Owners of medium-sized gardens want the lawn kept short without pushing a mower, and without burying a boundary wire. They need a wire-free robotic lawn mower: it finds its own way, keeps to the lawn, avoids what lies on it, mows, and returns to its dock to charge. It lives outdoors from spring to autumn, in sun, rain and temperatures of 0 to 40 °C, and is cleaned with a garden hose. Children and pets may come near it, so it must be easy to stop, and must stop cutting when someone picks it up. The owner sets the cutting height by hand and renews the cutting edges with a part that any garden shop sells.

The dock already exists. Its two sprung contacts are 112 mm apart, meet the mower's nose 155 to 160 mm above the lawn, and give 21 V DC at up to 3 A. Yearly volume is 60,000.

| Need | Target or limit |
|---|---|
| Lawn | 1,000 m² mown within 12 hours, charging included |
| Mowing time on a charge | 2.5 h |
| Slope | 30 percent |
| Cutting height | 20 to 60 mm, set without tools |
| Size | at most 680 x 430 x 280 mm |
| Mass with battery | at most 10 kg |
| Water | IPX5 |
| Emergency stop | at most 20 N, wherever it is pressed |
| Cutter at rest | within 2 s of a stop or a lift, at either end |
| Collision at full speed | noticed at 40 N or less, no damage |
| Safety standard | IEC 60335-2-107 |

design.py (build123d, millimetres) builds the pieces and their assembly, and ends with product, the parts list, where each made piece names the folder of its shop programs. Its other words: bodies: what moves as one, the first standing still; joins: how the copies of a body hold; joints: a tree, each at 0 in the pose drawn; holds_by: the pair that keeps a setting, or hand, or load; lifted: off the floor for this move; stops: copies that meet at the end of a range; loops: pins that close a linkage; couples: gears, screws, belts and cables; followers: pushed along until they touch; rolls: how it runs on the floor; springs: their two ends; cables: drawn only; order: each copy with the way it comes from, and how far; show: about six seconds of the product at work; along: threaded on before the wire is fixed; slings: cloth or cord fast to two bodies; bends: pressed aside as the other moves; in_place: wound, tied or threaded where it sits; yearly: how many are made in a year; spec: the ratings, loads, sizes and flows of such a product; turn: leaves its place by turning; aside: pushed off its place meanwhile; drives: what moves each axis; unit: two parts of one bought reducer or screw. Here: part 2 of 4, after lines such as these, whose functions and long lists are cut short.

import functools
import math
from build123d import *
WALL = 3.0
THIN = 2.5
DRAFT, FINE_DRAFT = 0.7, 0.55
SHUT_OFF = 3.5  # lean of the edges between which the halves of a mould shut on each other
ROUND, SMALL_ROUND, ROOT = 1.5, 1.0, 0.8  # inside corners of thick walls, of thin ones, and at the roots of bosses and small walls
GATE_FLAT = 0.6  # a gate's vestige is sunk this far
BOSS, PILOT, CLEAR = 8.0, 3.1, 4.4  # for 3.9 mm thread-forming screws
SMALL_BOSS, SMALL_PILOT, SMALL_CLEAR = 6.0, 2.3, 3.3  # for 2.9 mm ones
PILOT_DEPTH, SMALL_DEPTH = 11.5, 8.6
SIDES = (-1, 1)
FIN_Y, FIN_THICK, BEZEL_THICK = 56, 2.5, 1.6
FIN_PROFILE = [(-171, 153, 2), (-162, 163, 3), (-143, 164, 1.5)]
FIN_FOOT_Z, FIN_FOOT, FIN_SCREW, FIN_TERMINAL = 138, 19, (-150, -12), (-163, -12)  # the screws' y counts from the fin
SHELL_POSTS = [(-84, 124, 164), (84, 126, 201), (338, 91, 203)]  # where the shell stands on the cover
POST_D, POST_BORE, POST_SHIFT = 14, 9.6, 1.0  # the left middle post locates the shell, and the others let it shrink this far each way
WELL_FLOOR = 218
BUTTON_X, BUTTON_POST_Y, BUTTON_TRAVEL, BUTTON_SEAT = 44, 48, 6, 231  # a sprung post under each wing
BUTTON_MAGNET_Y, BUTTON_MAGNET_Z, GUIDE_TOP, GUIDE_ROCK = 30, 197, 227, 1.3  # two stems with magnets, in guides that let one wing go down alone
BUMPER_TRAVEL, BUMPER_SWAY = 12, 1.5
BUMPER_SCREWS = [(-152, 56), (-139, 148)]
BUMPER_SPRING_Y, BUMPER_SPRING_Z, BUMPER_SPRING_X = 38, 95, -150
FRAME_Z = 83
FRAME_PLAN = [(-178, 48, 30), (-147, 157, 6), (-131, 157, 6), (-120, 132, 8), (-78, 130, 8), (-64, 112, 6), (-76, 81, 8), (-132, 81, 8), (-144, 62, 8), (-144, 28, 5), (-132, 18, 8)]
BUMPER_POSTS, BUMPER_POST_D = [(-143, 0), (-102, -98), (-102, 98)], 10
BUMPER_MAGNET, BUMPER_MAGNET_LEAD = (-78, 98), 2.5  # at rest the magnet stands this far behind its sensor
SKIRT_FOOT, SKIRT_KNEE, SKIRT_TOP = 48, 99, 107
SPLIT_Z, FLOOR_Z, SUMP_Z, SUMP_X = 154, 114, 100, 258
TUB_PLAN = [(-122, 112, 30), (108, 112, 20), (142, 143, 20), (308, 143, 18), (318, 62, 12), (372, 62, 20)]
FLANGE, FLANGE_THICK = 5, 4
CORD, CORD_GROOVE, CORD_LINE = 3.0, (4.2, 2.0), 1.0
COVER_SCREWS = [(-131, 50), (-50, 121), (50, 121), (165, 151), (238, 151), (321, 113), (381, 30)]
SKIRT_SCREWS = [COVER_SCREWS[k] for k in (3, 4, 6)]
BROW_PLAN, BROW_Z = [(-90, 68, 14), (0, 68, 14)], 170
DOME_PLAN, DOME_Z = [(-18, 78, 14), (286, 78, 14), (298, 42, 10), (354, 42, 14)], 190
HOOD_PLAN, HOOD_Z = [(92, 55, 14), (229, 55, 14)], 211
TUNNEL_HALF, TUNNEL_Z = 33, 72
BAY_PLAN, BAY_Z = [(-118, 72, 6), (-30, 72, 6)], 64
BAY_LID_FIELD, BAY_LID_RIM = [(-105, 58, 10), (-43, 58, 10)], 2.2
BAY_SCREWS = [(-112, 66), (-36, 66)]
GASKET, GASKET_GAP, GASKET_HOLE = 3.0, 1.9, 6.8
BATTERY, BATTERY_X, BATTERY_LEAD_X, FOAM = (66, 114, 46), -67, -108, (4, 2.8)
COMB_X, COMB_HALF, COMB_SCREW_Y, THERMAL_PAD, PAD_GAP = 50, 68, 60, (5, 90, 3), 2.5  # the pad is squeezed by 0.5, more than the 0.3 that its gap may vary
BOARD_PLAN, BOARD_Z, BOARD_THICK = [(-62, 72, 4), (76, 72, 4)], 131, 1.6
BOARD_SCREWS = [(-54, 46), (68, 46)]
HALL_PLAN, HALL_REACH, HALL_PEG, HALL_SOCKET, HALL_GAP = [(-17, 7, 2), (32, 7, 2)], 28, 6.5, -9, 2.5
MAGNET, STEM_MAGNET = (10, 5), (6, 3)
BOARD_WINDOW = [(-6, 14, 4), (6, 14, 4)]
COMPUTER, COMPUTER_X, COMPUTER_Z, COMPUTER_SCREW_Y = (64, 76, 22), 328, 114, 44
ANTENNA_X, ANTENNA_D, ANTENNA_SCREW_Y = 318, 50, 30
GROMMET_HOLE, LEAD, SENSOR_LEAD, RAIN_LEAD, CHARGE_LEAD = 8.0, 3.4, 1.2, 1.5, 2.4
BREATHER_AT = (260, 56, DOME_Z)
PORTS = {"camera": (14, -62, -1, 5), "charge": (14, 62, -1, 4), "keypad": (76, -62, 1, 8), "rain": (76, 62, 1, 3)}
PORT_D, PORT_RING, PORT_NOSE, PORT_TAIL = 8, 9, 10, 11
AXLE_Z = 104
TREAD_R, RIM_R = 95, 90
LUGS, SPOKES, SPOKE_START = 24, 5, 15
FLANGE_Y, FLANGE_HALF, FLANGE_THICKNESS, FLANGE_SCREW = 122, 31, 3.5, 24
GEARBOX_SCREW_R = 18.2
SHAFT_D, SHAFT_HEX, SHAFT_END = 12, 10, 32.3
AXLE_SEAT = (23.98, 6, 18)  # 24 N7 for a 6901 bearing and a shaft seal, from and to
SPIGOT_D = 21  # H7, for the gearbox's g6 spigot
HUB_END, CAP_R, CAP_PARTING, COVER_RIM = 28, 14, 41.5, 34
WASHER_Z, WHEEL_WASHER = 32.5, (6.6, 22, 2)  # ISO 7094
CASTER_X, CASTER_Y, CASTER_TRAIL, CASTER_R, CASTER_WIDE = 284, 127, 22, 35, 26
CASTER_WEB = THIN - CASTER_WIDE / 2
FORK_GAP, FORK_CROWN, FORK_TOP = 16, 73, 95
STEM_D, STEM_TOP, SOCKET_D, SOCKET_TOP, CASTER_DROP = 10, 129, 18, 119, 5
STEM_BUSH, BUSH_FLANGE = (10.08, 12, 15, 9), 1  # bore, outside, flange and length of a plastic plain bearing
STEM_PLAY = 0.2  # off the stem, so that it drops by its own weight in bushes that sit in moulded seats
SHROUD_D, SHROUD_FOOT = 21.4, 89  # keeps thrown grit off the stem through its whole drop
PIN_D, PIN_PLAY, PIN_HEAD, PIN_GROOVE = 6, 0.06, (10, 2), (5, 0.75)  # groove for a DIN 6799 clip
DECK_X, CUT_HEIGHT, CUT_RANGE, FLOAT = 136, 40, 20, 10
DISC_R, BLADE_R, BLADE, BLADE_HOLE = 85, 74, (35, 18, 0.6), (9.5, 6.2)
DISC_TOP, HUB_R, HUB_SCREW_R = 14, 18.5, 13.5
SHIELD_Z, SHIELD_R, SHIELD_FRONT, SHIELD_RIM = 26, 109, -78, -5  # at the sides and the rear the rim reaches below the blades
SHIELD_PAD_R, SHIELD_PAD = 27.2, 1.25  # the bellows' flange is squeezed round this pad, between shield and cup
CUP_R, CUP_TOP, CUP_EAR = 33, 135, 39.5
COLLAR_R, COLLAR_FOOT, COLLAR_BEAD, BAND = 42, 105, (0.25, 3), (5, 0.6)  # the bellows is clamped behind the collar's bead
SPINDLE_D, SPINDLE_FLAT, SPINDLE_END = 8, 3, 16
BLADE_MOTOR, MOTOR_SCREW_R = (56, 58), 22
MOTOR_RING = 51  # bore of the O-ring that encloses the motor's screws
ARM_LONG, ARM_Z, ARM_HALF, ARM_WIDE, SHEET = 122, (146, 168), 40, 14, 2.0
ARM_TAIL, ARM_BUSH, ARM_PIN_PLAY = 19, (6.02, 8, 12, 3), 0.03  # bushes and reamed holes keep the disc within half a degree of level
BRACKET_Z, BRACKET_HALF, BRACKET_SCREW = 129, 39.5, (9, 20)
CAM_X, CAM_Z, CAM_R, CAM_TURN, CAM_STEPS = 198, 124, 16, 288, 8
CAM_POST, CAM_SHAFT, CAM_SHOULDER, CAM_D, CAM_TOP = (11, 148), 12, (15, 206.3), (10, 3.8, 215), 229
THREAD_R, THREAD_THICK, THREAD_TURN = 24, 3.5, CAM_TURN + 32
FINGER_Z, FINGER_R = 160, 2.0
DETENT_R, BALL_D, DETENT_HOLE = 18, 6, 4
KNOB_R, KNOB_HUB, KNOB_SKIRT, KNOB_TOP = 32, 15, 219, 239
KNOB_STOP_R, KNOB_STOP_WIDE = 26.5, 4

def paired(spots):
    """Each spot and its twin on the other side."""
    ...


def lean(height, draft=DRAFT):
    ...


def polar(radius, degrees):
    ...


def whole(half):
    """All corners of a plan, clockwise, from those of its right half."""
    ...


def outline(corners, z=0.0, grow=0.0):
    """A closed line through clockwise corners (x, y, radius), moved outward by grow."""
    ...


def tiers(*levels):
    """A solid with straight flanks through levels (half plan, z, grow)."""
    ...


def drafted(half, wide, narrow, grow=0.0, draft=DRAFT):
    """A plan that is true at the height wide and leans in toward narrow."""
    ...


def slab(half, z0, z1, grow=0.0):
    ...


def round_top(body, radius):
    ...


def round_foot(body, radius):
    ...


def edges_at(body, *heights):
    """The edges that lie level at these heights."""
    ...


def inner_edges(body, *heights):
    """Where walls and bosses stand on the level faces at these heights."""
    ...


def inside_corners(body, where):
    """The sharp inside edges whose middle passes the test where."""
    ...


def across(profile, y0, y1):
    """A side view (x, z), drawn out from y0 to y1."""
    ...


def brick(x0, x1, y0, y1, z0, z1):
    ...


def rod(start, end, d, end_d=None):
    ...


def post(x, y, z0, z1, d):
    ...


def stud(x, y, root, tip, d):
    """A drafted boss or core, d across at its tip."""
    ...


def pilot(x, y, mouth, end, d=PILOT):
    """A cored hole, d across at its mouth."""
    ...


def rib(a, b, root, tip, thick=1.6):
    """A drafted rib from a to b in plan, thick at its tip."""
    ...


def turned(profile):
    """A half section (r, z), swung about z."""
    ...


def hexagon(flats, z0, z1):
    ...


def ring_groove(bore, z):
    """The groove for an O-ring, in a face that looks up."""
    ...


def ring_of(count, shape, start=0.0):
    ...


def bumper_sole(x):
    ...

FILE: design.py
def wheel_cover_body(wall=0.0):
    """All under the cover's face, less wall: a dished disc with a raised hub, five vanes that swirl out of it, and five sunken fields."""
    rim = [(0, 10), (RIM_R - 3.5 - wall, 10), (RIM_R - 3.5 - wall, COVER_RIM), (RIM_R - 3.7 - wall, 41 - wall)]
    dish = [(72, 43 - wall), (26 - 1.1 * wall, 39.5 - wall), (19 - wall / 2, 45 - wall), (CAP_R + 1.2 + wall, 45 - wall), (CAP_R + 0.2 + wall, 43.5 - wall), (CAP_R - 0.1 + wall, HUB_END + THIN - wall), (0, HUB_END + THIN - wall)]
    mouth = [(24, 11, 2), (79, 28, 2), (81, -24, 2), (24, -9.5, 2)]
    floor = [(29, 3.5, 2), (73, 13, 2), (75, -20, 2), (29, -7, 2)]
    fields = ring_of(SPOKES, round_foot(Solid.make_loft([outline(floor, 32 - wall, wall * 0.6), outline(mouth, 45 - wall / 2, wall)], ruled=True), ROOT + wall))
    ridge = lambda x, y, z, left, right: Wire.make_polygon([(x, y - right, 38 - wall), (x, y + left, 38 - wall), (x, y, z - wall)])
    vanes = ring_of(SPOKES, Solid.make_loft([ridge(17, 2, 44.9, 5, 8), ridge(74, 16, 42.5, 5, 34)], ruled=True), 180 / SPOKES)
    if not wall:
        face = turned([*rim, *dish])
        return face.fillet(SMALL_ROUND, edges_at(face, HUB_END + THIN)).fuse(*vanes).cut(*fields)
    # behind the face, the fields and the rim are rounded where they meet the dish
    back = turned([(0, 10), (RIM_R + 6, 10), (RIM_R + 6, 39 - wall), *dish]).cut(*fields).solid()
    mouths = [edge for face in back.faces().filter_by(GeomType.CONE) for edge in face.edges().filter_by(GeomType.BSPLINE)]
    skirt = turned([*rim, (60, 48 - wall), (0, 48)])
    return (back.fillet(ROOT, mouths) & skirt.fillet(SMALL_ROUND, edges_at(skirt, 41 - wall))).fuse(*(vane.cut(*fields) for vane in vanes))


def make_wheel_cover():
    spine = Solid.make_loft([outline([(28, 0.6, 0), (75, 2, 0), (75, -10, 0), (28, -4, 0)], 31.5), outline([(28.2, -0.8, 0), (74.8, -0.5, 0), (74.8, -7.5, 0), (28.2, -2.6, 0)], 34)], ruled=True)
    with BuildPart() as cover:
        add(wheel_cover_body())
        add([wheel_cover_body(2.2), post(0, 0, 5, HUB_END + 0.3, 200), post(0, 0, 5, COVER_RIM, 200).cut(post(0, 0, 5, COVER_RIM, 2 * RIM_R - 12))], mode=Mode.SUBTRACT)
        add([post(0, 0, HUB_END, HUB_END + 1, 22), stud(0, 0, HUB_END + 1, WASHER_Z, 17)])
        add(ring_of(SPOKES, spine))
        add(hexagon(SHAFT_HEX + 0.25, 20, 35), mode=Mode.SUBTRACT)
    return cover.part


def make_wheel_cap():
    """Its four fingers snap under the rim of the wheel's washer."""
    rim, foot = WHEEL_WASHER[1] / 2, HUB_END + THIN + 0.05
    with BuildPart() as cap:
        with BuildSketch(Plane.XZ):
            Polygon((0, 44.5), (CAP_R - 2, 44.2), (CAP_R - 0.3, 43), (CAP_R - 0.25, CAP_PARTING), (rim + 1.7, CAP_PARTING), (rim + 1.5, foot), (rim + 0.3, foot), (rim - 0.35, WASHER_Z - 0.4), (rim + 0.1, WASHER_Z + 0.08),
                    (rim + 0.05, WASHER_Z + WHEEL_WASHER[2]), (rim - 0.05, 42.3), (0, 42.5), align=None)
        revolve(axis=Axis.Z)
        add(ring_of(4, drafted([(7, 3.6, 0), (CAP_R + 1, 7.6, 0)], foot - 1, CAP_PARTING)), mode=Mode.SUBTRACT)
    return cap.part


def make_fin():
    """A charging contact: an upright blade with a bent foot, drawn at y = 0. The lead has its own M3 screw in the foot, so that no plastic carries its contact pressure."""
    x0, x1, bend = FIN_PROFILE[0][0], FIN_PROFILE[-1][0], FIN_FOOT_Z + FIN_THICK
    with BuildPart() as fin:
        with BuildSketch(Plane.XZ):
            add(Face(outline([(x0, bend, 0), *FIN_PROFILE, (x1, bend, 0)])))
        extrude(amount=FIN_THICK / 2, both=True)
        with BuildSketch(Plane.YZ.offset(x0)):
            with Locations((-1.5 * FIN_THICK, bend)):
                Circle(2 * FIN_THICK)
                Circle(FIN_THICK, mode=Mode.SUBTRACT)
                Rectangle(2 * FIN_THICK, 2 * FIN_THICK, align=(Align.MIN, Align.MAX), mode=Mode.INTERSECT)
            with Locations((-FIN_FOOT, FIN_FOOT_Z)):
                Rectangle(FIN_FOOT - 1.5 * FIN_THICK, FIN_THICK, align=(Align.MIN, Align.MAX))
        extrude(amount=x1 - x0)
        add([post(*spot, FIN_FOOT_Z - 5, FIN_FOOT_Z + 1, d) for spot, d in ((FIN_SCREW, CLEAR), (FIN_TERMINAL, 3))], mode=Mode.SUBTRACT)
    return fin.part


# ---- Bumper mounts

def slot(x0, x1, y, z0, z1, wide):
    return brick(x0, x1, y - wide / 2, y + wide / 2, z0, z1).fuse(post(x0, y, z0, z1, wide), post(x1, y, z0, z1, wide))


def make_bumper_frame():
    """The sensors trip after 2 mm, at 26 N. Of the 0.9 J at full speed the springs take 0.58, and the braked wheels the rest."""
    top, magnet = FRAME_Z + WALL, FLOOR_Z - 1
    with BuildPart() as frame:
        add(drafted(FRAME_PLAN, top, FRAME_Z - 3))
        add(tiers((FRAME_PLAN, FRAME_Z - 4, -1.8), (FRAME_PLAN, FRAME_Z, -2)), mode=Mode.SUBTRACT)
        add([slot(x - BUMPER_TRAVEL, x, y, FRAME_Z - 4, FRAME_Z, 27 + 2 * BUMPER_SWAY) for x, y in BUMPER_POSTS], mode=Mode.SUBTRACT)
        add([stud(x, y, top, bumper_sole(x) + THIN, BOSS) for x, y in paired(BUMPER_SCREWS)])
        for x, y in paired(BUMPER_SCREWS):
            gusset = across([(x - 7.5, FRAME_Z), (x + 7.5, FRAME_Z), (x + 3.5, FRAME_Z - 22), (x - 3.5, FRAME_Z - 22)], y - 2, y + 2)
            add(gusset & rib((x - 8, y), (x + 8, y), FRAME_Z, FRAME_Z - 22))
        add([stud(x, y, FRAME_Z, magnet, MAGNET[0] + 3.6) for x, y in paired([BUMPER_MAGNET])])
        holes = [hole for x, y in paired(BUMPER_SCREWS) for z in [bumper_sole(x) + THIN] for hole in (pilot(x, y, z, z + PILOT_DEPTH), pilot(x, y, top, z + PILOT_DEPTH + 1.5, 5))]
        holes += [hole for x, y in paired([BUMPER_MAGNET]) for hole in (post(x, y, magnet - MAGNET[1], magnet, MAGNET[0] + 0.2), pilot(x, y, FRAME_Z, magnet - MAGNET[1] - 1.8, MAGNET[0]))]
        holes += [slot(x - BUMPER_TRAVEL, x, y, FRAME_Z, top, BUMPER_POST_D + 0.5).translate((-0.2, 0, 0)) for x, y in BUMPER_POSTS[1:]]
        # the middle opening lets the bar swing when one corner is struck; the outer holes let a driver pass to the shell's screws
        x, r = BUMPER_POSTS[0][0] - 0.2, BUMPER_POST_D / 2 + 0.25
        holes.append(slab([(x - BUMPER_TRAVEL - r, r + BUMPER_SWAY, r - 0.5), (x + r, r + BUMPER_SWAY, r - 0.5)], FRAME_Z, top))
        holes += [post(x - 1, y - math.copysign(3, y), FRAME_Z, top, 13) for x, y, _ in paired(SHELL_POSTS[:1])]
        add(holes, mode=Mode.SUBTRACT)
    return frame.part


def make_bumper_washer():
    """Its top, at z = 0, bears on the end of a post."""
    with BuildPart() as washer:
        with BuildSketch(Plane.XZ):
            Polygon((CLEAR / 2, 0), (13, 0), (12.9, -2), (12, -THIN), (7, -THIN), (6, -5), (4.5, -5), (4.3, -THIN), (CLEAR / 2, -THIN), align=None)
        revolve(axis=Axis.Z)
    return washer.part


# ---- Chassis: a sealed tub and its cover

PIVOT_X = DECK_X + ARM_LONG
STEM_MAGNET_Z = STEM_TOP + STEM_MAGNET[1]
BALL_Z = WELL_FLOOR + math.sqrt(BALL_D ** 2 - DETENT_HOLE ** 2) / 2
BALL_POCKET_Z = KNOB_TOP - 2
BAY_LID_Z = BAY_Z - GASKET_GAP
COMB_Z = FLOOR_Z - GASKET_GAP
SOCKET_FOOT = FORK_TOP + 2 + BUSH_FLANGE


def hall_places():
    """The sensor boards at the bumper, the casters and the stop button; +x of each points to its magnet."""
    return [*(Pos(BUMPER_MAGNET[0] - BUMPER_MAGNET_LEAD + HALL_REACH, side * BUMPER_MAGNET[1], FLOOR_Z + WALL + HALL_GAP) * Rot(0, 0, 180) for side in SIDES),
            *(Pos(CASTER_X, side * (CASTER_Y - HALL_REACH), STEM_MAGNET_Z + 4.7) * Rot(0, 0, side * 90) for side in SIDES),
            *(Pos(BUTTON_X - HALL_REACH, side * BUTTON_MAGNET_Y, DOME_Z - WALL - HALL_GAP) * Rot(180, 0, 0) for side in SIDES)]


def hall_seat(deep):
    """Boss, rest and clocking peg under a sensor board."""
    return stud(0, 0, -deep, 0, SMALL_BOSS).fuse(rib((2, 0), (HALL_PEG, 0), -deep, 0, 2.4), post(HALL_PEG, 0, 0, 2, 1.9))


def hall_stub():
    """Carries the boss on beyond the wall, so that its hole stays blind."""
    return stud(0, 0, -HALL_GAP - 1, -SMALL_DEPTH - 2, SMALL_BOSS)


def bracket_screws():
    return paired([(PIVOT_X + side * BRACKET_SCREW[0], BRACKET_SCREW[1]) for side in SIDES])


def on_wall(x, y):
    """The spot on the tub's wall that is nearest to x, y."""
    return tuple(outline(whole(TUB_PLAN), 0, -1.5).closest_points(Vector(x, y))[0])[:2]


@functools.cache
def tub_body(wall=0.0):
    """The tub's outside, or the room that lies wall inside it: a tray with the axle tunnel and a sump at the casters."""
    top, half = SPLIT_Z + bool(wall), TUNNEL_HALF
    side_view = [(-140, 170, 0), (390, 170, 0), (390, SUMP_Z, 0), (SUMP_X + 6, SUMP_Z, 8), (SUMP_X - 4, FLOOR_Z, 6), (half + 0.5, FLOOR_Z, 2), (half, TUNNEL_Z, 30), (-half, TUNNEL_Z, 6), (-half - 0.5, FLOOR_Z, 2), (-140, FLOOR_Z, 0)]
    floors = Solid.extrude(Face(Plane.XZ.offset(160) * outline(side_view, 0, -wall)), (0, 320, 0))
    walls, radius = tiers((TUB_PLAN, top, -wall), (TUB_PLAN, 60, -wall - lean(top - 60))), ROUND + WALL - wall
    tray = (floors & walls).solid()
    floor_edges = ShapeList(edge for face in tray.faces() if face.bounding_box().max.Z > SPLIT_Z - 1 for edge in face.edges() if edge.bounding_box().max.Z < SPLIT_Z - 1)
    ends = [Pos(0, side * 105) * drafted([(-half - 2, 25, 5), (half + 2, 25, 5)], FLOOR_Z + 2 * WALL, TUNNEL_Z - 1.5 + wall, -wall) for side in SIDES]
    return tray.fillet(radius, floor_edges).fuse(*(round_foot((end & walls).solid(), SMALL_ROUND) for end in ends))


def motor_bore(side):
    return rod((0, side * FLANGE_Y, AXLE_Z), (0, side * 104, AXLE_Z), 46, 45.6)


def drive_seats():
    """Where each gear motor's flange is screwed on: the pads, and the holes in them."""
    screws = [(x, side, AXLE_Z + z) for side in SIDES for x in (-FLANGE_SCREW, FLANGE_SCREW) for z in (-FLANGE_SCREW, FLANGE_SCREW)]
    pad = lambda x, side, z, d: rod((x, side * 110, z), (x, side * FLANGE_Y, z), d + 0.3, d)
    pads = [*(pad(0, side, AXLE_Z, 54.6) for side in SIDES), *(pad(*spot, BOSS) for spot in screws)]
    return pads, [*map(motor_bore, SIDES), *(rod((x, side * FLANGE_Y, z), (x, side * (FLANGE_Y - PILOT_DEPTH), z), PILOT, PILOT - 0.22) for x, side, z in screws)]


def cam_post():
    """The cam turns on this post, which keeps it upright while the cover goes on."""
    d, top = CAM_POST
    r = d / 2 - lean(top - CAM_Z, FINE_DRAFT)
    return Pos(CAM_X, 0) * turned([(0, CAM_Z), (d / 2, CAM_Z), (r, top - 1), (r - 0.8, top), (0, top)])


def collar():
    """The bellows' seat. Its bead is stripped from the mould once the core has left."""
    high, long = COLLAR_BEAD
    return Pos(DECK_X, 0) * turned([(0, COLLAR_FOOT), (COLLAR_R - 0.4, COLLAR_FOOT), (COLLAR_R + high, COLLAR_FOOT + long / 2), (COLLAR_R, COLLAR_FOOT + long), (COLLAR_R + 0.1, FLOOR_Z + 1), (0, FLOOR_Z + 1)])


def stem_bore():
    """A seat for a bush at each end of a caster's socket."""
    r, deep, waist = STEM_BUSH[1] / 2, STEM_BUSH[3] - BUSH_FLANGE + 0.2, STEM_D / 2 + 0.4
    return turned([(0, FORK_TOP), (r, FORK_TOP), (r, SOCKET_FOOT + deep), (waist, SOCKET_FOOT + deep), (waist, SOCKET_TOP - deep), (r, SOCKET_TOP - deep), (r, SOCKET_TOP), (0, SOCKET_TOP)])


def make_tub():
    floor, nose, tip = FLOOR_Z + WALL, BUMPER_POSTS[0], FRAME_Z
    pads, pad_holes = drive_seats()
    with BuildPart() as tub:
        # the tray with its flange, battery bay, motor pads and collar, each rounded where it leaves the wall
        add([tub_body(), drafted(TUB_PLAN, SPLIT_Z, SPLIT_Z - FLANGE_THICK, FLANGE)])
        fillet(inner_edges(tub.part, SPLIT_Z - FLANGE_THICK), ROUND)
        add(drafted(BAY_PLAN, FLOOR_Z + 1, BAY_Z))
        fillet(inside_corners(tub.part, lambda p: p.X < BAY_PLAN[1][0] and abs(p.Y) < BAY_PLAN[1][1] + 1 and p.Z < floor), ROUND)
        add([collar(), *pads])
        flanks = tub.faces().filter_by(lambda face: abs(face.normal_at().Y) > 0.99 and abs(face.center().Y) < FLANGE_Y - 1)
        fillet([*inner_edges(tub.part, FLOOR_Z), *(edge for face in flanks for wire in face.inner_wires() for edge in wire.edges())], SMALL_ROUND)
        outside, holes = [], [*pad_holes]
        for x, y in paired(COVER_SCREWS):
            foot = SKIRT_TOP if (x, abs(y)) in SKIRT_SCREWS else SPLIT_Z - 13
            outside += [stud(x, y, SPLIT_Z, foot, BOSS), stud(x, y, SPLIT_Z, SPLIT_Z - FLANGE_THICK, 13), rib((x, y), on_wall(x, y), SPLIT_Z, max(foot, FLOOR_Z) + 1)]
            holes += [pilot(x, y, SPLIT_Z, SPLIT_Z - 22), pilot(x, y, foot, foot + 22)] if foot == SKIRT_TOP else [pilot(x, y, SPLIT_Z, SPLIT_Z - PILOT_DEPTH)]
        # posts that the bumper hangs on, and pockets for its springs
        outside += [stud(*nose, SPLIT_Z, FLOOR_Z - 6, 16), stud(*nose, FLOOR_Z - 6, tip, BUMPER_POST_D), rib(nose, on_wall(*nose), SPLIT_Z, FLOOR_Z + 1, 2)]
        holes += [stud(*nose, SPLIT_Z, FLOOR_Z - 3, 11), pilot(*nose, tip, FLOOR_Z - 6)]
        for x, y in BUMPER_POSTS[1:]:
            outside += [stud(x, y, FLOOR_Z + 1, tip, BUMPER_POST_D), *(rib((x - dx, y - dy), (x + dx, y + dy), FLOOR_Z + 1, FRAME_Z + WALL + 0.4, 1.8) for dx, dy in ((0, 8), (12, 0)))]
            holes += [pilot(x, y, tip, tip + PILOT_DEPTH), stud(x, y, floor, tip + PILOT_DEPTH + 2, 5.6)]
        outside += [rib((-120.3, y), (-116.5, y), FLOOR_Z + ROUND + WALL, FRAME_Z + 5) for _, y in paired([(0, BUMPER_SPRING_Y + side * 8.3) for side in SIDES])]
        outside += [place * hall_stub() for place in hall_places()[:2]]
        outside += [post(x, y, COMB_Z, FLOOR_Z + 1, 6.5) for x, y in paired([(COMB_X, COMB_SCREW_Y)])] + [stud(x, y, SUMP_Z + 1, SHROUD_FOOT, SHROUD_D + 4) for x, y in paired([(CASTER_X, CASTER_Y)])]
        add(outside)
        add([tub_body(WALL), round_top(tiers((BAY_PLAN, BAY_Z - 1, -2.9), (BAY_PLAN, FLOOR_Z, -3.55)), ROUND)], mode=Mode.SUBTRACT)

        # battery bay: corner bosses, and ribs that place the pack
        bay = [stud(x, y, FLOOR_Z + 1, BAY_Z, 9).fuse(post(x, y, BAY_LID_Z, BAY_Z, 6.5)) for x, y in paired(BAY_SCREWS)]
        add([rib((-115.5, y), (BATTERY_X - BATTERY[0] / 2 - 1.8, y), FLOOR_Z + 1, BAY_Z + 8) for _, y in paired([(0, 30)])])
        add([rib((BATTERY_X, y), (BATTERY_X, math.copysign(69, y)), FLOOR_Z + 1, BAY_Z + 8) for _, y in paired([(0, BATTERY[1] / 2 + 1.8)])])
        fillet(inside_corners(tub.part, lambda p: BAY_PLAN[0][0] < p.X < BAY_PLAN[1][0] and abs(p.Y) < BAY_PLAN[1][1] - 1 and BAY_Z < p.Z < FLOOR_Z + 1), ROOT)
        holes += [hole for x, y in paired(BAY_SCREWS) for hole in (pilot(x, y, BAY_LID_Z, BAY_LID_Z + PILOT_DEPTH), stud(x, y, floor, BAY_Z + 12, 5.2))]
        holes += [post(BATTERY_LEAD_X, 0, FLOOR_Z - 1, floor, 12)]

        # what stands on the floor: seats of boards, comb, computer, lift bracket, cam and casters
        inside = [stud(x, y, FLOOR_Z + 1, BOARD_Z, SMALL_BOSS) for x, y in paired(BOARD_SCREWS)] + [stud(x, y, FLOOR_Z + 1, FLOOR_Z + 12, BOSS) for x, y in paired([(COMB_X, COMB_SCREW_Y)])]
        holes += [pilot(x, y, BOARD_Z, floor, SMALL_PILOT) for x, y in paired(BOARD_SCREWS)] + [pilot(x, y, COMB_Z, COMB_Z + PILOT_DEPTH) for x, y in paired([(COMB_X, COMB_SCREW_Y)])]
        for x, y, z in (*paired([(COMPUTER_X, COMPUTER_SCREW_Y, COMPUTER_Z)]), *((x, y, BRACKET_Z) for x, y in bracket_screws())):
            ground = FLOOR_Z if x < SUMP_X else SUMP_Z
            inside.append(stud(x, y, ground + 1, z, BOSS))
            holes.append(pilot(x, y, z, z - PILOT_DEPTH))
            if z - ground > 2 * PILOT_DEPTH:
                holes.append(stud(x, y, ground, z - PILOT_DEPTH - THIN, 4))
        seats = []
        for place in hall_places()[:4]:
            x, y, z = place.position
            ground = FLOOR_Z if x < SUMP_X else SUMP_Z
            seats.append(place * hall_seat(z - ground - 1))
            holes += [place * pilot(0, 0, 0, -SMALL_DEPTH, SMALL_PILOT)] + [stud(x, y, ground, z - SMALL_DEPTH - 2, 3)] * (x > SUMP_X)
        inside += [stud(CAM_X, 0, FLOOR_Z + 1, CAM_Z, 15), cam_post(), *(stud(x, y, SUMP_Z + 1, SOCKET_TOP, SOCKET_D) for x, y in paired([(CASTER_X, CASTER_Y)]))]
        holes += [pilot(CAM_X, 0, FLOOR_Z, CAM_Z - WALL, 10), pilot(CAM_X, 0, FLOOR_Z, CAM_POST[1] - THIN, CAM_POST[0] - 4.6)]
        holes += [hole for x, y in paired([(CASTER_X, CASTER_Y)]) for hole in (Pos(x, y) * stem_bore(), pilot(x, y, SHROUD_FOOT, SOCKET_FOOT, SHROUD_D))]
        inside += [rib((DECK_X + 46, y), (SUMP_X - 12, y), FLOOR_Z + 1, floor + 5) for _, y in paired([(0, 56), (0, 100)])]
        add(inside)
        fillet(inner_edges(tub.part, floor, SUMP_Z + WALL), ROOT)
        kerb = [(COMB_X + side * 5.2, 52) for side in SIDES]
        ribs = [rib((x, -y), (x, y), FLOOR_Z + 1, floor + 8, 1.8) for x, y in kerb] + [rib((x, y), (COMB_X, math.copysign(COMB_SCREW_Y, y)), FLOOR_Z + 1, floor + 7.5) for x, y in paired(kerb)]
        add([*bay, *ribs, *seats])
        holes += [stud(DECK_X, 0, floor + 1, COLLAR_FOOT - 1, 2 * (COLLAR_R - 3)), slab([(COMB_X - 4, 50, 3), (COMB_X + 4, 50, 3)], FLOOR_Z - 1, floor + 1)]
        holes.append(slab(TUB_PLAN, SPLIT_Z - CORD_GROOVE[1], SPLIT_Z, CORD_LINE + CORD_GROOVE[0] / 2).cut(slab(TUB_PLAN, 140, 160, CORD_LINE - CORD_GROOVE[0] / 2)))
        add(holes, mode=Mode.SUBTRACT)
    return tub.part


def cover_domes(wall=0.0):
    """Brow, dome and hood, or the rooms wall inside them, each with its shoulder rounded."""
    return [round_top(tiers((plan, SPLIT_Z - bool(wall), -wall), (plan, z - wall, -wall - lean(z - SPLIT_Z, 2))), ROUND + WALL - wall) for plan, z in ((BROW_PLAN, BROW_Z), (DOME_PLAN, DOME_Z), (HOOD_PLAN, HOOD_Z))]


def shell_collar(shift):
    """Takes a boss of the shell, with a lead-in. With a shift it is oblong along y, and only keeps the shell from turning."""
    r, high = BOSS / 2, 2.5
    flank = [(0.15, 0), (0.2, 1.2), (1, high)]
    oblong = [(-r, r + shift, r - 0.2), (r, r + shift, r - 0.2)]
    seat = tiers(*((oblong, z, more) for more, z in flank)) if shift else turned([(0, 0), *((r + more, z) for more, z in flank), (0, high)])
    return rod((0, 0, 0), (0, 0, high), POST_D, POST_D - 0.1).cut(seat)


def shell_screw_hole(x, y, z):
    """Round in the post that locates the shell, and in the others a slot that points at it."""
    away = Vector(x, y) - Vector(paired(SHELL_POSTS[1:2])[0][:2])
    if not away.length:
        return post(x, y, z - WALL, z, CLEAR)
    return Pos(x, y) * slot(-POST_SHIFT, POST_SHIFT, 0, z - WALL, z, CLEAR).rotate(Axis.Z, math.degrees(math.atan2(away.Y, away.X)))


def make_cover():
    top, roof = SPLIT_Z + WALL, DOME_Z - WALL
    with BuildPart() as cover:
        add([drafted(TUB_PLAN, SPLIT_Z, top, FLANGE), *cover_domes()])
        fillet(inner_edges(cover.part, top, DOME_Z), ROUND)
        solid = [stud(x, y, SPLIT_Z, top, 13) for x, y in paired(COVER_SCREWS)]
        holes = [post(x, y, SPLIT_Z, top, CLEAR) for x, y in paired(COVER_SCREWS)]
        for x, y, z in paired(SHELL_POSTS):
            solid += [stud(x, y, SPLIT_Z, z, POST_D), rib((x, y), on_wall(x, y), SPLIT_Z, top, POST_D + 2), rib((x, y), (x, y * 0.6 if x > 0 else y * 0.8), top - 1, min(z - 2, top + 12), 2)]
            holes += [stud(x, y, SPLIT_Z, z - WALL, POST_BORE), shell_screw_hole(x, y, z)]
        solid += [Pos(*spot) * shell_collar(shift) for spot, shift in zip(paired(SHELL_POSTS[1:2]), (0, POST_SHIFT))]
        solid += [rib((x, y), (x, math.copysign(130, y)), top - 1, top + 6) for x, y in paired([(165, 77), (205, 77), (245, 77)])]
        add(solid)
        add(cover_domes(WALL), mode=Mode.SUBTRACT)
        # a lip that enters the tub, the seat of the cam's seal, and bosses for the antenna and the stop sensors
        lip = drafted(TUB_PLAN, SPLIT_Z + 1, SPLIT_Z - 3, -WALL - 0.4).cut(tiers((TUB_PLAN, SPLIT_Z - 4, -WALL - 2.2), (TUB_PLAN, SPLIT_Z + 2, -WALL - 2.4)))
        add([lip, post(CAM_X, 0, HOOD_Z - 4.5, HOOD_Z + 1, 27), *(place * boss for place in hall_places()[4:] for boss in (hall_seat(HALL_GAP + 1), hall_stub())),
             *(stud(x, y, roof + 1, roof - 10, BOSS) for x, y in paired([(ANTENNA_X, ANTENNA_SCREW_Y)]))])
        holes += [post(CAM_X, 0, HOOD_Z - 3, HOOD_Z + 1, 22), post(CAM_X, 0, HOOD_Z - 5, HOOD_Z, CAM_SHAFT + 0.5), *(place * pilot(0, 0, 0, -SMALL_DEPTH, SMALL_PILOT) for place in hall_places()[4:])]
        holes += [pilot(x, y, DOME_Z, DOME_Z - PILOT_DEPTH) for x, y in paired([(ANTENNA_X, ANTENNA_SCREW_Y)])]
        holes += [post(x, y, roof, DOME_Z, GROMMET_HOLE) for x, y, *_ in ((ANTENNA_X, 0), BREATHER_AT)] + [post(x, y, roof, DOME_Z, PORT_D + 0.2) for x, y, *_ in PORTS.values()]
        add(holes, mode=Mode.SUBTRACT)
    return cover.part


def bay_lid_body(wall=0.0):
    under = BAY_LID_Z - THIN
    return round_foot(tiers((BAY_LID_FIELD, under + wall + 0.5, -wall), (BAY_LID_FIELD, under - 4 + wall, -wall - 1)), SMALL_ROUND if wall else THIN)


def make_battery_lid():
    """Its rim reaches up round the bay, and keeps it straight between the screws."""
    with BuildPart() as lid:
        add([round_foot(drafted(BAY_PLAN, BAY_LID_Z, BAY_LID_Z - THIN, BAY_LID_RIM), BAY_LID_RIM), drafted(BAY_PLAN, BAY_LID_Z, TUNNEL_Z - 2, BAY_LID_RIM)])
        add(bay_lid_body())
        fillet(inner_edges(lid.part, BAY_LID_Z - THIN), SMALL_ROUND)
        add([round_foot(drafted(BAY_PLAN, TUNNEL_Z, BAY_LID_Z, 0.1), SMALL_ROUND), bay_lid_body(THIN)], mode=Mode.SUBTRACT)
        add([rib((-102, y), (-46, y), BAY_LID_Z - 5, FLOOR_Z - FOAM[1] - BATTERY[2]) for y in (-40, 0, 40)])
        add([post(x, y, BAY_LID_Z - 5, BAY_Z, CLEAR) for x, y in paired(BAY_SCREWS)], mode=Mode.SUBTRACT)
    return lid.part


def bay_gasket_lines():
    """Outside, window and holes."""
    window = [(-113, 56, 2), (-104, 56, 2), (-104, 67, 2), (-44, 67, 2), (-44, 56, 2), (-35, 56, 2)]
    return [(x + math.copysign(0.2, -74 - x), y - 0.2, r) for x, y, r in BAY_PLAN], window, paired(BAY_SCREWS)


def comb_gasket_lines():
    return [(COMB_X - 12, COMB_HALF - 1, 4), (COMB_X + 12, COMB_HALF - 1, 4)], [(COMB_X - 4, 50, 3), (COMB_X + 4, 50, 3)], paired([(COMB_X, COMB_SCREW_Y)])


def gasket(outside, window, holes):
    with BuildPart() as seal:
        with BuildSketch():
            add(Face(outline(whole(outside))))
            add(Face(outline(whole(window))), mode=Mode.SUBTRACT)
            with Locations(*holes):
                Circle(GASKET_HOLE / 2, mode=Mode.SUBTRACT)
        extrude(amount=GASKET, dir=(0, 0, 1))
    return seal.part


def make_bay_gasket():
    return gasket(*bay_gasket_lines())


def make_comb_gasket():
    return gasket(*comb_gasket_lines())

def make_comb():
    """The bright comb behind the axle. Its spine reaches up to the motor bridges and takes their heat."""
    under = COMB_Z - WALL
    fin = lambda y: Pos(COMB_X, y) * drafted([(-11, 1.4, 0.6), (11, 1.4, 0.6)], under + 0.5, under - 8, 0, 3)
    with BuildPart() as comb:
        add(drafted([(COMB_X - 13, COMB_HALF, 5), (COMB_X + 13, COMB_HALF, 5)], COMB_Z, under, 0, 1.5))
        add(drafted([(COMB_X - 3.1, 48, 2.5), (COMB_X + 3.1, 48, 2.5)], COMB_Z, BOARD_Z - PAD_GAP, 0, 2))
        add([fin((k - 7.5) * 6.8) for k in range(16)])
        add([rod((x, y, under), (x, y, COMB_Z), CLEAR + 0.4, CLEAR) for x, y in paired([(COMB_X, COMB_SCREW_Y)])], mode=Mode.SUBTRACT)
    return comb.part


BOARD_HOLES = [(x, y, 3.2) for x, y in paired(BOARD_SCREWS)]
HALL_HOLES = [(0, 0, 3.2), (HALL_PEG, 0, 2.2)]


def board(plan, holes, window=None):
    with BuildPart() as bare:
        with BuildSketch():
            add(Face(outline(whole(plan))))
            for x, y, d in holes:
                with Locations((x, y)):
                    Circle(d / 2, mode=Mode.SUBTRACT)
            if window:
                add(Face(outline(whole(window))), mode=Mode.SUBTRACT)
        extrude(amount=BOARD_THICK, dir=(0, 0, 1))
    return bare.part


def make_main_board():
    return board(BOARD_PLAN, BOARD_HOLES, BOARD_WINDOW)


def make_sensor_board():
    return board(HALL_PLAN, HALL_HOLES)


# ---- Wheel drive: z points outward from the tub's pad

def make_drive_flange(stock=0.0):
    """The seats of bearing and gearbox are bored in one set-up after moulding; stock is what the mould leaves on them."""
    d, shoulder, mouth = AXLE_SEAT
    plan = [(-FLANGE_HALF, FLANGE_HALF, 6), (FLANGE_HALF, FLANGE_HALF, 6)]
    with BuildPart() as flange:
        add(drafted(plan, 0, FLANGE_THICKNESS))
        with BuildSketch(Plane.XZ):
            Polygon((10, 0), (14.8, 0), (14.5, mouth + 1), (d / 2 + 0.5, mouth + 1), (d / 2 - stock / 2, mouth - stock), (d / 2 - stock, shoulder), (10, shoulder), align=None)
            Polygon((21.2, 0), (21.3, -3), (22.4, -3), (22.85, -2.4), (22.9, 0), align=None)
        revolve(axis=Axis.Z)
        add([pilot(0, 0, shoulder, 0, SPIGOT_D - 2 * stock) if stock else post(0, 0, 0, shoulder, SPIGOT_D), turned([(23.7, 0), (26.3, 0), (26.3, 1.5), (23.7, 1.5)])], mode=Mode.SUBTRACT)
        with GridLocations(2 * FLANGE_SCREW, 2 * FLANGE_SCREW, 2, 2):
            Hole(CLEAR / 2)
        with PolarLocations(GEARBOX_SCREW_R, 4):
            Hole(1.7)
    return flange.part


# ---- Casters

def fork_gap(top):
    return drafted([(-50, FORK_GAP + 0.1, 0), (50, FORK_GAP + 0.1, 0)], 20, top)


def make_fork():
    crown_top, outer = FORK_CROWN + WALL, FORK_GAP + WALL
    leg = [(-12, crown_top), (20, crown_top), (CASTER_TRAIL + 7.8, CASTER_R + 2), (CASTER_TRAIL - 6.8, CASTER_R - 4.2), (-12, FORK_CROWN)]
    with BuildPart() as fork:
        for side in SIDES:
            add([across(leg, side * (FORK_GAP - 1), side * outer), rod((CASTER_TRAIL, side * (FORK_GAP - 1), CASTER_R), (CASTER_TRAIL, side * outer, CASTER_R), 16.2)])
        add(across([(-12, crown_top), (20, crown_top), (20.7, FORK_CROWN), (-12, FORK_CROWN)], -outer, outer))
        add(fork_gap(FORK_CROWN), mode=Mode.SUBTRACT)
        add(stud(0, 0, crown_top, FORK_TOP, 16))
        gusset = rib((7, 0), (18.5, 0), crown_top, FORK_TOP, 1.8) & across([(6.5, crown_top), (6.5, FORK_TOP - 3), (19, crown_top)], -3, 3)
        add([gusset.rotate(Axis.Z, turn) for turn in (-45, 0, 45)])
        add([turned(stem_profile()), rod((CASTER_TRAIL, -30, CASTER_R), (CASTER_TRAIL, 30, CASTER_R), PIN_D + 0.1)], mode=Mode.SUBTRACT)
    return fork.part


def make_caster_wheel():
    """Closed on one side but for three drain holes, and ribbed behind. Its seats stay as moulded: each bearing is trapped between a shoulder and a spacer, and needs no tighter grip."""
    half = CASTER_WIDE / 2
    with BuildPart() as wheel:
        with BuildSketch(Plane.XZ):
            with BuildLine():
                Polyline((CASTER_R - 2.6, half), (7.8, half), (7.51, half - 0.4), (7.46, half - 5), (6.3, half - 5), (6.2, 0), (CASTER_R, 0))
                RadiusArc((CASTER_R, 0), (CASTER_R - 0.9, half - 2.5), -70)
                RadiusArc((CASTER_R - 0.9, half - 2.5), (CASTER_R - 2.6, half), -3.5)
            make_face()
            mirror(about=Plane.XZ)
        revolve(axis=Axis.Z)
        add(turned([(10.1, half), (10.4, CASTER_WEB), (CASTER_R - 3.9, CASTER_WEB), (CASTER_R - 3.6, half)]), mode=Mode.SUBTRACT)
        add(turned([(13, -half), (13.8, 0.6 - half), (15, -half)]), mode=Mode.SUBTRACT)
        add(ring_of(6, rib((10, 0), (CASTER_R - 3.5, 0), CASTER_WEB - 1, half - 3, 1.2), 30))
        add(ring_of(3, post(CASTER_R - 8, 0, -half, CASTER_WEB, 5)), mode=Mode.SUBTRACT)
    return wheel.part


STEM_GROOVE = (SOCKET_TOP + BUSH_FLANGE + CASTER_DROP, 8, 1.05)  # height, diameter and width for a DIN 6799 clip


def stem_profile():
    """The stem without its groove; the fork is moulded round its knurled foot."""
    r, foot = (STEM_D - STEM_PLAY) / 2, FORK_CROWN + WALL
    return [(0, foot), (r - 0.6, foot), (r, foot + 1), (r, STEM_TOP - 1), (r - 0.6, STEM_TOP), (0, STEM_TOP)]


def grooved(profile, z, d, wide):
    with BuildPart() as pin:
        with BuildSketch(Plane.XZ):
            Polygon(*profile, align=None)
            with Locations((d / 2, z)):
                Rectangle(d, wide, align=(Align.MIN, Align.MIN), mode=Mode.SUBTRACT)
        revolve(axis=Axis.Z)
    return pin.part


def make_stem():
    return grooved(stem_profile(), *STEM_GROOVE)


CASTER_PIN_GRIP = 2 * (FORK_GAP + WALL) + 0.2
ARM_PIN_GRIP = 2 * (ARM_HALF + SHEET + BUSH_FLANGE) + 0.4


def pin_profile(grip, play=0.0):
    """A headed pin without its groove; the head's underside is at z = 0."""
    r, (head, high) = (PIN_D - play) / 2, PIN_HEAD
    return [(0, -high), (head / 2 - 0.4, -high), (head / 2, -high + 0.4), (head / 2, 0), (r, 0), (r, grip + 2.4), (r - 0.5, grip + 3.2), (0, grip + 3.2)]


def make_caster_pin():
    return grooved(pin_profile(CASTER_PIN_GRIP, PIN_PLAY), CASTER_PIN_GRIP, *PIN_GROOVE)


def make_arm_pin():
    return grooved(pin_profile(ARM_PIN_GRIP, ARM_PIN_PLAY), ARM_PIN_GRIP, *PIN_GROOVE)


# ---- Deck lift: two arms in a parallelogram, and a cam with one turn of coarse thread that the deck rests on

BRACKET_WIDE, BRACKET_HIGH = 30, ARM_Z[1] + 8 - BRACKET_Z


def channel(half, legs, wide):
    """A U of sheet with its back on z = 0, half its outside width along y, and legs that far up."""
    with BuildPart() as bent:
        with BuildSketch(Plane.YZ):
            with Locations((0, legs)):
                RectangleRounded(2 * half, 2 * legs, 2 * SHEET)
                RectangleRounded(2 * (half - SHEET), 2 * (legs - SHEET), SHEET, mode=Mode.SUBTRACT)
            Rectangle(2 * half, legs, align=(Align.CENTER, Align.MIN), mode=Mode.INTERSECT)
        extrude(amount=wide / 2, both=True)
    return bent.part


def make_lift_arm():
    """Its back lies on z = 0, and the eyes of frame and deck follow along z."""
    tail = ARM_TAIL + SHEET
    legs = channel(ARM_HALF + SHEET, tail + ARM_LONG + ARM_WIDE / 2, ARM_WIDE)
    with BuildPart() as arm:
        add(legs)
        fillet(arm.edges().filter_by(Axis.Y).group_by(Axis.Z)[-1], ARM_WIDE / 2 - 1)
        add([rod((0, -50, z), (0, 50, z), ARM_BUSH[1]) for z in (tail, tail + ARM_LONG)], mode=Mode.SUBTRACT)
    return arm.part


def make_lift_bracket():
    cheeks = channel(BRACKET_HALF, BRACKET_HIGH, BRACKET_WIDE)
    with BuildPart() as bracket:
        add(cheeks)
        fillet(bracket.edges().filter_by(Axis.Y).group_by(Axis.Z)[-1], 6)
        add([rod((0, -50, z - BRACKET_Z), (0, 50, z - BRACKET_Z), PIN_D) for z in ARM_Z], mode=Mode.SUBTRACT)
        with GridLocations(2 * BRACKET_SCREW[0], 2 * BRACKET_SCREW[1], 2, 2):
            Cylinder(CLEAR / 2, 3 * SHEET, mode=Mode.SUBTRACT)
    return bracket.part


def tapered_d(d, flat, wide, narrow):
    """A round with one flat, of these sizes at the height wide."""
    def section(z):
        less = lean(z - wide, FINE_DRAFT)
        return Wire(Face(Wire.make_circle(d / 2 - less, Plane.XY.offset(z))).cut(brick(flat - less, d, -d, d, z - 1, z + 1)).edges())
    return Solid.make_loft([section(wide), section(narrow)], ruled=True)


def d_shaft(z0, z1, grow=0.0):
    """The tapered D that joins cam and knob, between two heights."""
    d, flat, root = CAM_D
    less = lean(z0 - root, FINE_DRAFT) - grow
    return tapered_d(d - 2 * less, flat - less, z0, z1)


def ramp(start, turn, z, rise, reach):
    """All above a screw face that climbs by rise over turn degrees."""
    lines = [Edge.make_spline([(*polar(r, start + turn * k / 36), z + rise * k / 36) for k in range(37)]) for r in (CAM_R - 5, reach)]
    return Solid.extrude(Face.make_surface_from_curves(*lines), (0, 0, 110))


def over_thread(drop=0.0, reach=THREAD_R + 2):
    """All above the cam's thread, and above the steep way back from its end to its start."""
    climb = 2 * CUT_RANGE / CAM_TURN
    middle = FINGER_Z + FINGER_R - FINGER_R * math.hypot(1, math.degrees(climb) / (CAM_R - 1)) - drop
    rise = climb * THREAD_TURN
    return [ramp(180 - THREAD_TURN / 2, THREAD_TURN, middle - rise / 2, rise, reach), ramp(180 + THREAD_TURN / 2 - 1, 362 - THREAD_TURN, middle + rise / 2 - 0.5, 1 - rise, reach)]


def make_cam():
    """Drawn about its own axis, at its height in the mower. Its shaft runs in the cover's seal and stands up through the panel; the shoulder under the cover keeps it down."""
    top, inner = FINGER_Z + CUT_RANGE + 5, CAM_R - 3
    (wide, shoulder), seal_z, neck = CAM_SHOULDER, HOOD_Z - 1, CAM_D[2]
    journal = lambda z: (CAM_SHAFT / 2 + lean(1, FINE_DRAFT) * (seal_z - z), z)
    with BuildPart() as cam:
        with BuildSketch(Plane.XZ):
            Polygon((0, CAM_Z), (CAM_R, CAM_Z), (CAM_R + 0.7, top), (inner + 0.7, top), (inner, CAM_Z + WALL), (0, CAM_Z + WALL), align=None)
        revolve(axis=Axis.Z)
        add(turned([(CAM_R - 1, CAM_Z), (THREAD_R, CAM_Z), (THREAD_R, top), (CAM_R - 1, top)]) & over_thread(THREAD_THICK, THREAD_R + 1)[0])
        for room in over_thread():
            add(room, mode=Mode.SUBTRACT)
        add(turned([(0, CAM_Z + 1), (wide / 2 + lean(shoulder - CAM_Z, FINE_DRAFT), CAM_Z + 1), (wide / 2, shoulder), journal(shoulder), journal(neck - 2.5), (CAM_D[0] / 2 + 0.1, neck), (0, neck)]))
        thread_root = inside_corners(cam.part, lambda p: p.X < -CAM_R)
        fillet([*edges_at(cam.part, CAM_Z + WALL), *thread_root], ROUND)
        add(d_shaft(neck, CAM_TOP) & turned([(0, neck), (6, neck), (6, CAM_TOP - 3), (3.9, CAM_TOP), (0, CAM_TOP)]))
        add([pilot(0, 0, CAM_Z, shoulder - WALL, CAM_POST[0] + 0.25), pilot(0, 0, shoulder - WALL - 1, neck - 1, 6), pilot(0, 0, CAM_TOP, CAM_TOP - PILOT_DEPTH)], mode=Mode.SUBTRACT)
    return cam.part


def knob_body(wall=0.0):
    foot = KNOB_SKIRT - wall
    grip = tiers(*(([(-KNOB_R + back, half, 8), (KNOB_R - back, half, 8)], z, -wall) for back, half, z in ((4, 12.5, foot), (5, 11.8, KNOB_TOP - wall))))
    knee, deck = WELL_FLOOR + 8 - wall / 2, WELL_FLOOR + 10 - wall
    body = turned([(0, foot), (KNOB_R - wall, foot), (KNOB_R - 0.15 - wall, knee), (KNOB_R - 2.3 - wall / 2, deck), (0, deck)]).fuse(round_top(grip, SMALL_ROUND + 2 - wall))
    return body.fillet(SMALL_ROUND, edges_at(body, knee) if wall else inner_edges(body, deck))


def make_knob():
    """Screwed on last, from above. Two sprung balls hold each step with 0.3 N m; the deck's weight turns the cam back with 0.085."""
    with BuildPart() as knob:
        add(knob_body())
        add(knob_body(2), mode=Mode.SUBTRACT)
        add(stud(0, 0, KNOB_TOP - 1, KNOB_SKIRT, KNOB_HUB))
        add(ring_of(2, stud(DETENT_R, 0, KNOB_TOP - 1, KNOB_SKIRT + 0.2, BALL_D + 3.4)))
        add(rib((0, KNOB_STOP_R + KNOB_STOP_WIDE / 2), (0, KNOB_R), WELL_FLOOR + 9, KNOB_SKIRT, KNOB_STOP_WIDE) & knob_body(1))
        add([post(0, 0, CAM_TOP, KNOB_TOP, CLEAR), stud(0, 0, KNOB_TOP, CAM_TOP + THIN, 9)], mode=Mode.SUBTRACT)
        add([d_shaft(KNOB_SKIRT - 1, CAM_TOP, 0.1), *ring_of(2, pilot(DETENT_R, 0, KNOB_SKIRT, BALL_POCKET_Z, BALL_D + 0.5))], mode=Mode.SUBTRACT)
        add(brick(KNOB_R - 14, KNOB_R - 6, -0.6, 0.6, KNOB_TOP - 0.5, KNOB_TOP + 1), mode=Mode.SUBTRACT)
    return knob.part


# ---- Cutting deck: z counts from the blades, about the spindle

CUP_FLOOR = SHIELD_Z + WALL
MOTOR_FACE = CUP_FLOOR + WALL
SHIELD_TOP = CUP_FLOOR - SHIELD_PAD


def cup_body(wall=0.0):
    return stud(0, 0, CUP_TOP + bool(wall), CUP_FLOOR + wall * WALL / THIN, 2 * (CUP_R - lean(CUP_TOP - CUP_FLOOR) - wall))


def cup_notch():
    return Pos(-CUP_R, 0) * drafted([(-5, 5, 0), (5, 5, 0)], MOTOR_FACE + BLADE_MOTOR[1] - 6, CUP_TOP + 1, draft=-SHUT_OFF)


FINGERS_Z = (FINGER_Z - CUT_HEIGHT - THREAD_THICK - FLOAT - FINGER_R - 0.5, FINGER_Z - CUT_HEIGHT + FINGER_R)


def finger(z, back, short):
    """A rib from the cup's wall toward the cam, round at the height z."""
    with BuildPart() as tip:
        with BuildSketch(Plane.YZ.offset(CUP_R - 2)):
            Polygon((-FINGER_R, z), (FINGER_R, z), *((side * (FINGER_R + (back - z) / 70), back) for side in (1, -1)), align=None)
            with Locations((0, z)):
                Circle(FINGER_R)
        extrude(amount=CAM_X - DECK_X - short - CUP_R + 2)
    return tip.part


def make_motor_cup(bore=PIN_D):
    """Its upper finger rests on the cam's thread."""
    with BuildPart() as cup:
        add(cup_body())
        add([rod((0, side * 28, z - CUT_HEIGHT), (0, side * CUP_EAR, z - CUT_HEIGHT), 11.6, 11.2) for side in SIDES for z in ARM_Z])
        add([finger(FINGERS_Z[0], FINGERS_Z[0] - 5, CAM_R + 4.7), finger(FINGERS_Z[1], CUP_TOP, CAM_R)])
        add([cup_body(THIN), cup_notch(), post(0, 0, CUP_FLOOR, MOTOR_FACE, 20.2), *(rod((0, -50, z - CUT_HEIGHT), (0, 50, z - CUT_HEIGHT), bore) for z in ARM_Z)], mode=Mode.SUBTRACT)
        add([*ring_of(6, post(MOTOR_SCREW_R, 0, CUP_FLOOR, MOTOR_FACE, 4.5)), ring_groove(MOTOR_RING, MOTOR_FACE)], mode=Mode.SUBTRACT)
    return cup.part


def shield_body(wall=0.0):
    plan = [(SHIELD_FRONT - 4 * wall, SHIELD_R, 0), (SHIELD_R, SHIELD_R, 100)]
    rim = [(plan[0][0] + 0.8 - lean(SHIELD_TOP - 4 - SHIELD_RIM, SHUT_OFF), SHIELD_R, 0), plan[1]]
    return tiers((rim, SHIELD_RIM - wall, -wall), (plan, SHIELD_TOP - 4 - wall / 2, -wall - 0.8), (plan, SHIELD_TOP - wall * WALL / THIN, -wall - 3.5))


def make_shield():
    with BuildPart() as shield:
        add(shield_body())
        add(shield_body(THIN), mode=Mode.SUBTRACT)
        add(post(0, 0, SHIELD_TOP, CUP_FLOOR, 2 * SHIELD_PAD_R))
        add([rib((COLLAR_R + 18, 0), (100, 0), SHIELD_TOP - 1, SHIELD_TOP + 3).rotate(Axis.Z, turn) for turn in range(-120, 121, 40)])
        add([post(0, 0, 20, CUP_FLOOR, 17), *ring_of(3, post(MOTOR_SCREW_R, 0, 20, CUP_FLOOR, 4.5)), *ring_of(3, post(MOTOR_SCREW_R, 0, 20, CUP_FLOOR, 8.2), 60)], mode=Mode.SUBTRACT)
        add(ring_of(3, post(MOTOR_SCREW_R, 0, 20, SHIELD_Z, 8.2)), mode=Mode.SUBTRACT)
    return shield.part


def make_hub():
    """One flat on its rim sinks the gate, and the other keeps it in balance."""
    with BuildPart() as hub:
        add([stud(0, 0, DISC_TOP, DISC_TOP + THIN, 2 * HUB_R) & drafted([(-20, HUB_R - GATE_FLAT, 0), (20, HUB_R - GATE_FLAT, 0)], DISC_TOP, DISC_TOP + THIN), stud(0, 0, DISC_TOP + 1, MOTOR_FACE - 3, 13.5), *ring_of(3, stud(HUB_SCREW_R, 0, DISC_TOP + 1, DISC_TOP + 7, 9.2))])
        add(ring_of(3, rib((6, 0), (16, 0), DISC_TOP + 1, DISC_TOP + 7), 60))
        add([tapered_d(SPINDLE_D + 0.26, SPINDLE_FLAT + 0.13, MOTOR_FACE - 3, SPINDLE_END), post(0, 0, DISC_TOP, SPINDLE_END, 4.4), *ring_of(3, post(HUB_SCREW_R, 0, DISC_TOP, DISC_TOP + 7, 5))], mode=Mode.SUBTRACT)
    return hub.part


BLADE_SEAT = 1.0
DISC_UNDER = [(DISC_R, 9), (DISC_R, 7), (DISC_R - 1, 5), (DISC_R - 4, 3), (50, 3), (26, DISC_TOP - WALL), (7.6, DISC_TOP - WALL)]


def make_disc():
    with BuildPart() as disc:
        with BuildSketch(Plane.XZ):
            Polygon(*DISC_UNDER, (7.3, 6), (6, 4.5), (0, 4), (0, 6.2), (4.8, 6.6), (5.1, DISC_TOP), (18.7, DISC_TOP), (18.8, DISC_TOP + 1.5), (20.4, DISC_TOP + 1.5), (20.6, DISC_TOP), (26.5, DISC_TOP), (50.5, 6), (DISC_R - 4.5, 6), (DISC_R - 2.8, 7), (DISC_R - 2.4, 9), align=None)
        revolve(axis=Axis.Z)
        guard = turned([(BLADE_R - 1, 3.5), (BLADE_R - 0.6, 1.6), (BLADE_R + 0.6, 1.6), (BLADE_R + 1, 3.5)]) & brick(0, DISC_R, -27, 27, 0, 4)
        add([*ring_of(3, stud(BLADE_R, 0, 4, BLADE_SEAT, 11)), *ring_of(3, stud(BLADE_R, 0, 5, 9, 10)), *ring_of(3, guard)])
        add([*ring_of(3, post(BLADE_R, 0, 0, 9, 5)), *ring_of(3, post(HUB_SCREW_R, 0, 8, DISC_TOP, 4.4))], mode=Mode.SUBTRACT)
    return disc.part


BLADE_BEVEL = 20


def make_blade():
    """The common 35 x 18 x 0.6 mower blade, about its hole."""
    long, wide, thick = BLADE
    bevel = thick / math.tan(math.radians(BLADE_BEVEL))
    with BuildPart() as blade:
        with BuildSketch(Plane.YZ.offset(-BLADE_HOLE[0])):
            Polygon((-wide / 2, 0), (wide / 2, 0), (wide / 2 - bevel, thick), (bevel - wide / 2, thick), align=None)
        extrude(amount=long)
        Hole(BLADE_HOLE[1] / 2)
    return blade.part


# ---- Springs, pads and bought parts

SPRINGS = {  # wire, outside, coils, free and fitted length
    "bumper": (1.2, 11, 7, 35, BAY_PLAN[0][0] + 0.25 - BUMPER_SPRING_X), "post": (1.0, 14, 5, 28, FLOOR_Z - 6 - FRAME_Z - WALL - 2),
    "button": (0.7, 10.4, 4, 20, BUTTON_SEAT - WELL_FLOOR), "detent": (0.7, 5.6, 10, 20, BALL_POCKET_Z - BALL_Z - 2.15)}
FOAM_PLAN = [(-12, 25, 3), (12, 25, 3)]
BELLOWS_LONG, BELLOWS_CUFF = FLOOR_Z - CUT_HEIGHT - CUP_FLOOR, 1.6


def revolved(*profile):
    with BuildPart() as part:
        with BuildSketch(Plane.XZ):
            Polygon(*profile, align=None)
        revolve(axis=Axis.Z)
    return part.part


def sleeve(bore, outside, long):
    return revolved((bore / 2, 0), (outside / 2, 0), (outside / 2, long), (bore / 2, long))


def bush(bore, outside, flange, long):
    """A flanged plain bearing, which is pressed in along z; its flange bears on z = 0."""
    r, end = outside / 2 + 0.02, long - BUSH_FLANGE
    return revolved((bore / 2 + 0.3, -BUSH_FLANGE), (flange / 2, -BUSH_FLANGE), (flange / 2, 0), (r, 0), (r, end - 0.3), (r - 0.2, end), (bore / 2, end), (bore / 2, 0.3 - BUSH_FLANGE))


def disc_magnet(d, high):
    return revolved((0, 0), (d / 2, 0), (d / 2, high), (0, high))


def make_spring(kind="bumper"):
    wire, outside, _, _, fitted = SPRINGS[kind]
    return sleeve(outside - 2 * wire, outside, fitted)


def make_foam_pad():
    with BuildPart() as pad:
        add(slab(FOAM_PLAN, 0, FOAM[0]))
    return pad.part


def tapping_screw(d, long):
    return revolved((0, -long), (0.1 * d, -long), (d / 2, 0.8 * d - long), (d / 2, 0), (0.95 * d, 0), (0.95 * d, 0.48 * d), (0.63 * d, 0.83 * d), (0.4 * d, 0.83 * d), (0.1 * d, 0.3 * d), (0, 0.3 * d))


def machine_screw(d, long, head, high):
    return revolved((0, -long), (0.39 * d, -long), (d / 2, 0.12 * d - long), (d / 2, 0), (head / 2, 0), (head / 2, 0.3 * high), (0.3 * head, high), (0.3 * d, high), (0.3 * d, 0.4 * high), (0, 0.4 * high))


def blade_screw():
    """M4 x 6 beyond a shoulder that the blade swings on."""
    return revolved((0, -6), (1.6, -6), (2, -5.5), (2, 0), (3, 0), (3, BLADE_SEAT), (5, BLADE_SEAT), (5, BLADE_SEAT + 1), (3, BLADE_SEAT + 2.4), (1.5, BLADE_SEAT + 2.4), (0, BLADE_SEAT + 0.6))


def clip(groove, outside, thick):
    with BuildPart() as ring:
        add(sleeve(groove, outside, thick))
        Box(0.84 * groove, outside, 3 * thick, align=(Align.CENTER, Align.MIN, Align.CENTER), mode=Mode.SUBTRACT)
    return ring.part


def lip_seal(shaft, outside, wide):
    return revolved((outside / 2, 0), (outside / 2, wide), (shaft / 2 + 0.6, wide), (shaft / 2 - 0.2, wide / 2), (shaft / 2 + 0.8, 0.8), (shaft / 2 + 1.6, wide - 1.2), (outside / 2 - 1, wide - 1.2), (outside / 2 - 1, 0))


def grommet(wall=WALL, hole=GROMMET_HOLE):
    """Split, so that it goes round a lead whose plug has passed the hole."""
    neck, bore = hole / 2 + 0.25, LEAD / 2 - 0.1
    return revolved((bore, -wall - 2), (neck - 0.7, -wall - 2), (neck + 0.5, -wall), (neck, -wall), (neck, 0), (neck + 1.75, 0), (neck + 1.75, 1.5), (neck - 0.25, 2.5), (bore, 2.5))


def breather():
    neck = GROMMET_HOLE / 2 + 0.2
    return revolved((0, -6), (neck - 0.8, -6), (neck + 0.6, -WALL), (neck, -WALL), (neck, 0), (7, 0), (7, 3), (5, 4.5), (0, 4.5))


def cord_seal():
    path = outline(whole(TUB_PLAN), SPLIT_Z - CORD_GROOVE[1] + CORD / 2, CORD_LINE)
    with BuildPart() as cord:
        with BuildSketch(Plane(path @ 0, z_dir=path % 0)):
            Circle(CORD / 2)
        sweep(path=path)
    return cord.part


def bellows():
    """Its cuff has a groove for the collar's bead, and ends short of the round at the collar's root."""
    folds, deep, bore, foot = 2, 14, COLLAR_R - 0.3, (BELLOWS_CUFF - SHIELD_PAD) / 2
    (high, long), cuff = COLLAR_BEAD, BELLOWS_LONG - FLOOR_Z + COLLAR_FOOT
    step = (cuff - 0.5 - foot) / (2 * folds)
    inside = [*((bore + deep * (k % 2), foot + k * step) for k in range(2 * folds + 1)), (bore + high, cuff + long / 2), (bore, cuff + long), (bore, BELLOWS_LONG - 0.7)]
    flange = [(bore + BELLOWS_CUFF, foot - BELLOWS_CUFF), (SHIELD_PAD_R + 0.4, foot - BELLOWS_CUFF), (SHIELD_PAD_R + 0.4, foot)]
    return revolved(*inside, *((r + BELLOWS_CUFF, z) for r, z in reversed(inside)), *flange)


def ear_clamp():
    r, (wide, thick) = COLLAR_R - 0.4 + BELLOWS_CUFF, BAND
    with BuildPart() as clamp:
        add([sleeve(2 * r, 2 * (r + thick), wide), brick(-r - 4, -r - 0.3, -3, 3, 0, wide)])
        add(brick(-r - 4 + thick, -r - thick, thick - 3, 3 - thick, 0, wide), mode=Mode.SUBTRACT)
    return clamp.part


def stem_cap():
    """Shuts the caster's socket off from the chassis without touching the stem."""
    r, top = SOCKET_D / 2 - 0.25, STEM_MAGNET_Z + 0.8
    return revolved((r, SOCKET_TOP - 9), (r + 1.2, SOCKET_TOP - 9), (r + 1.2, top), (r, top + 1.2), (0, top + 1.2), (0, top), (r, top))
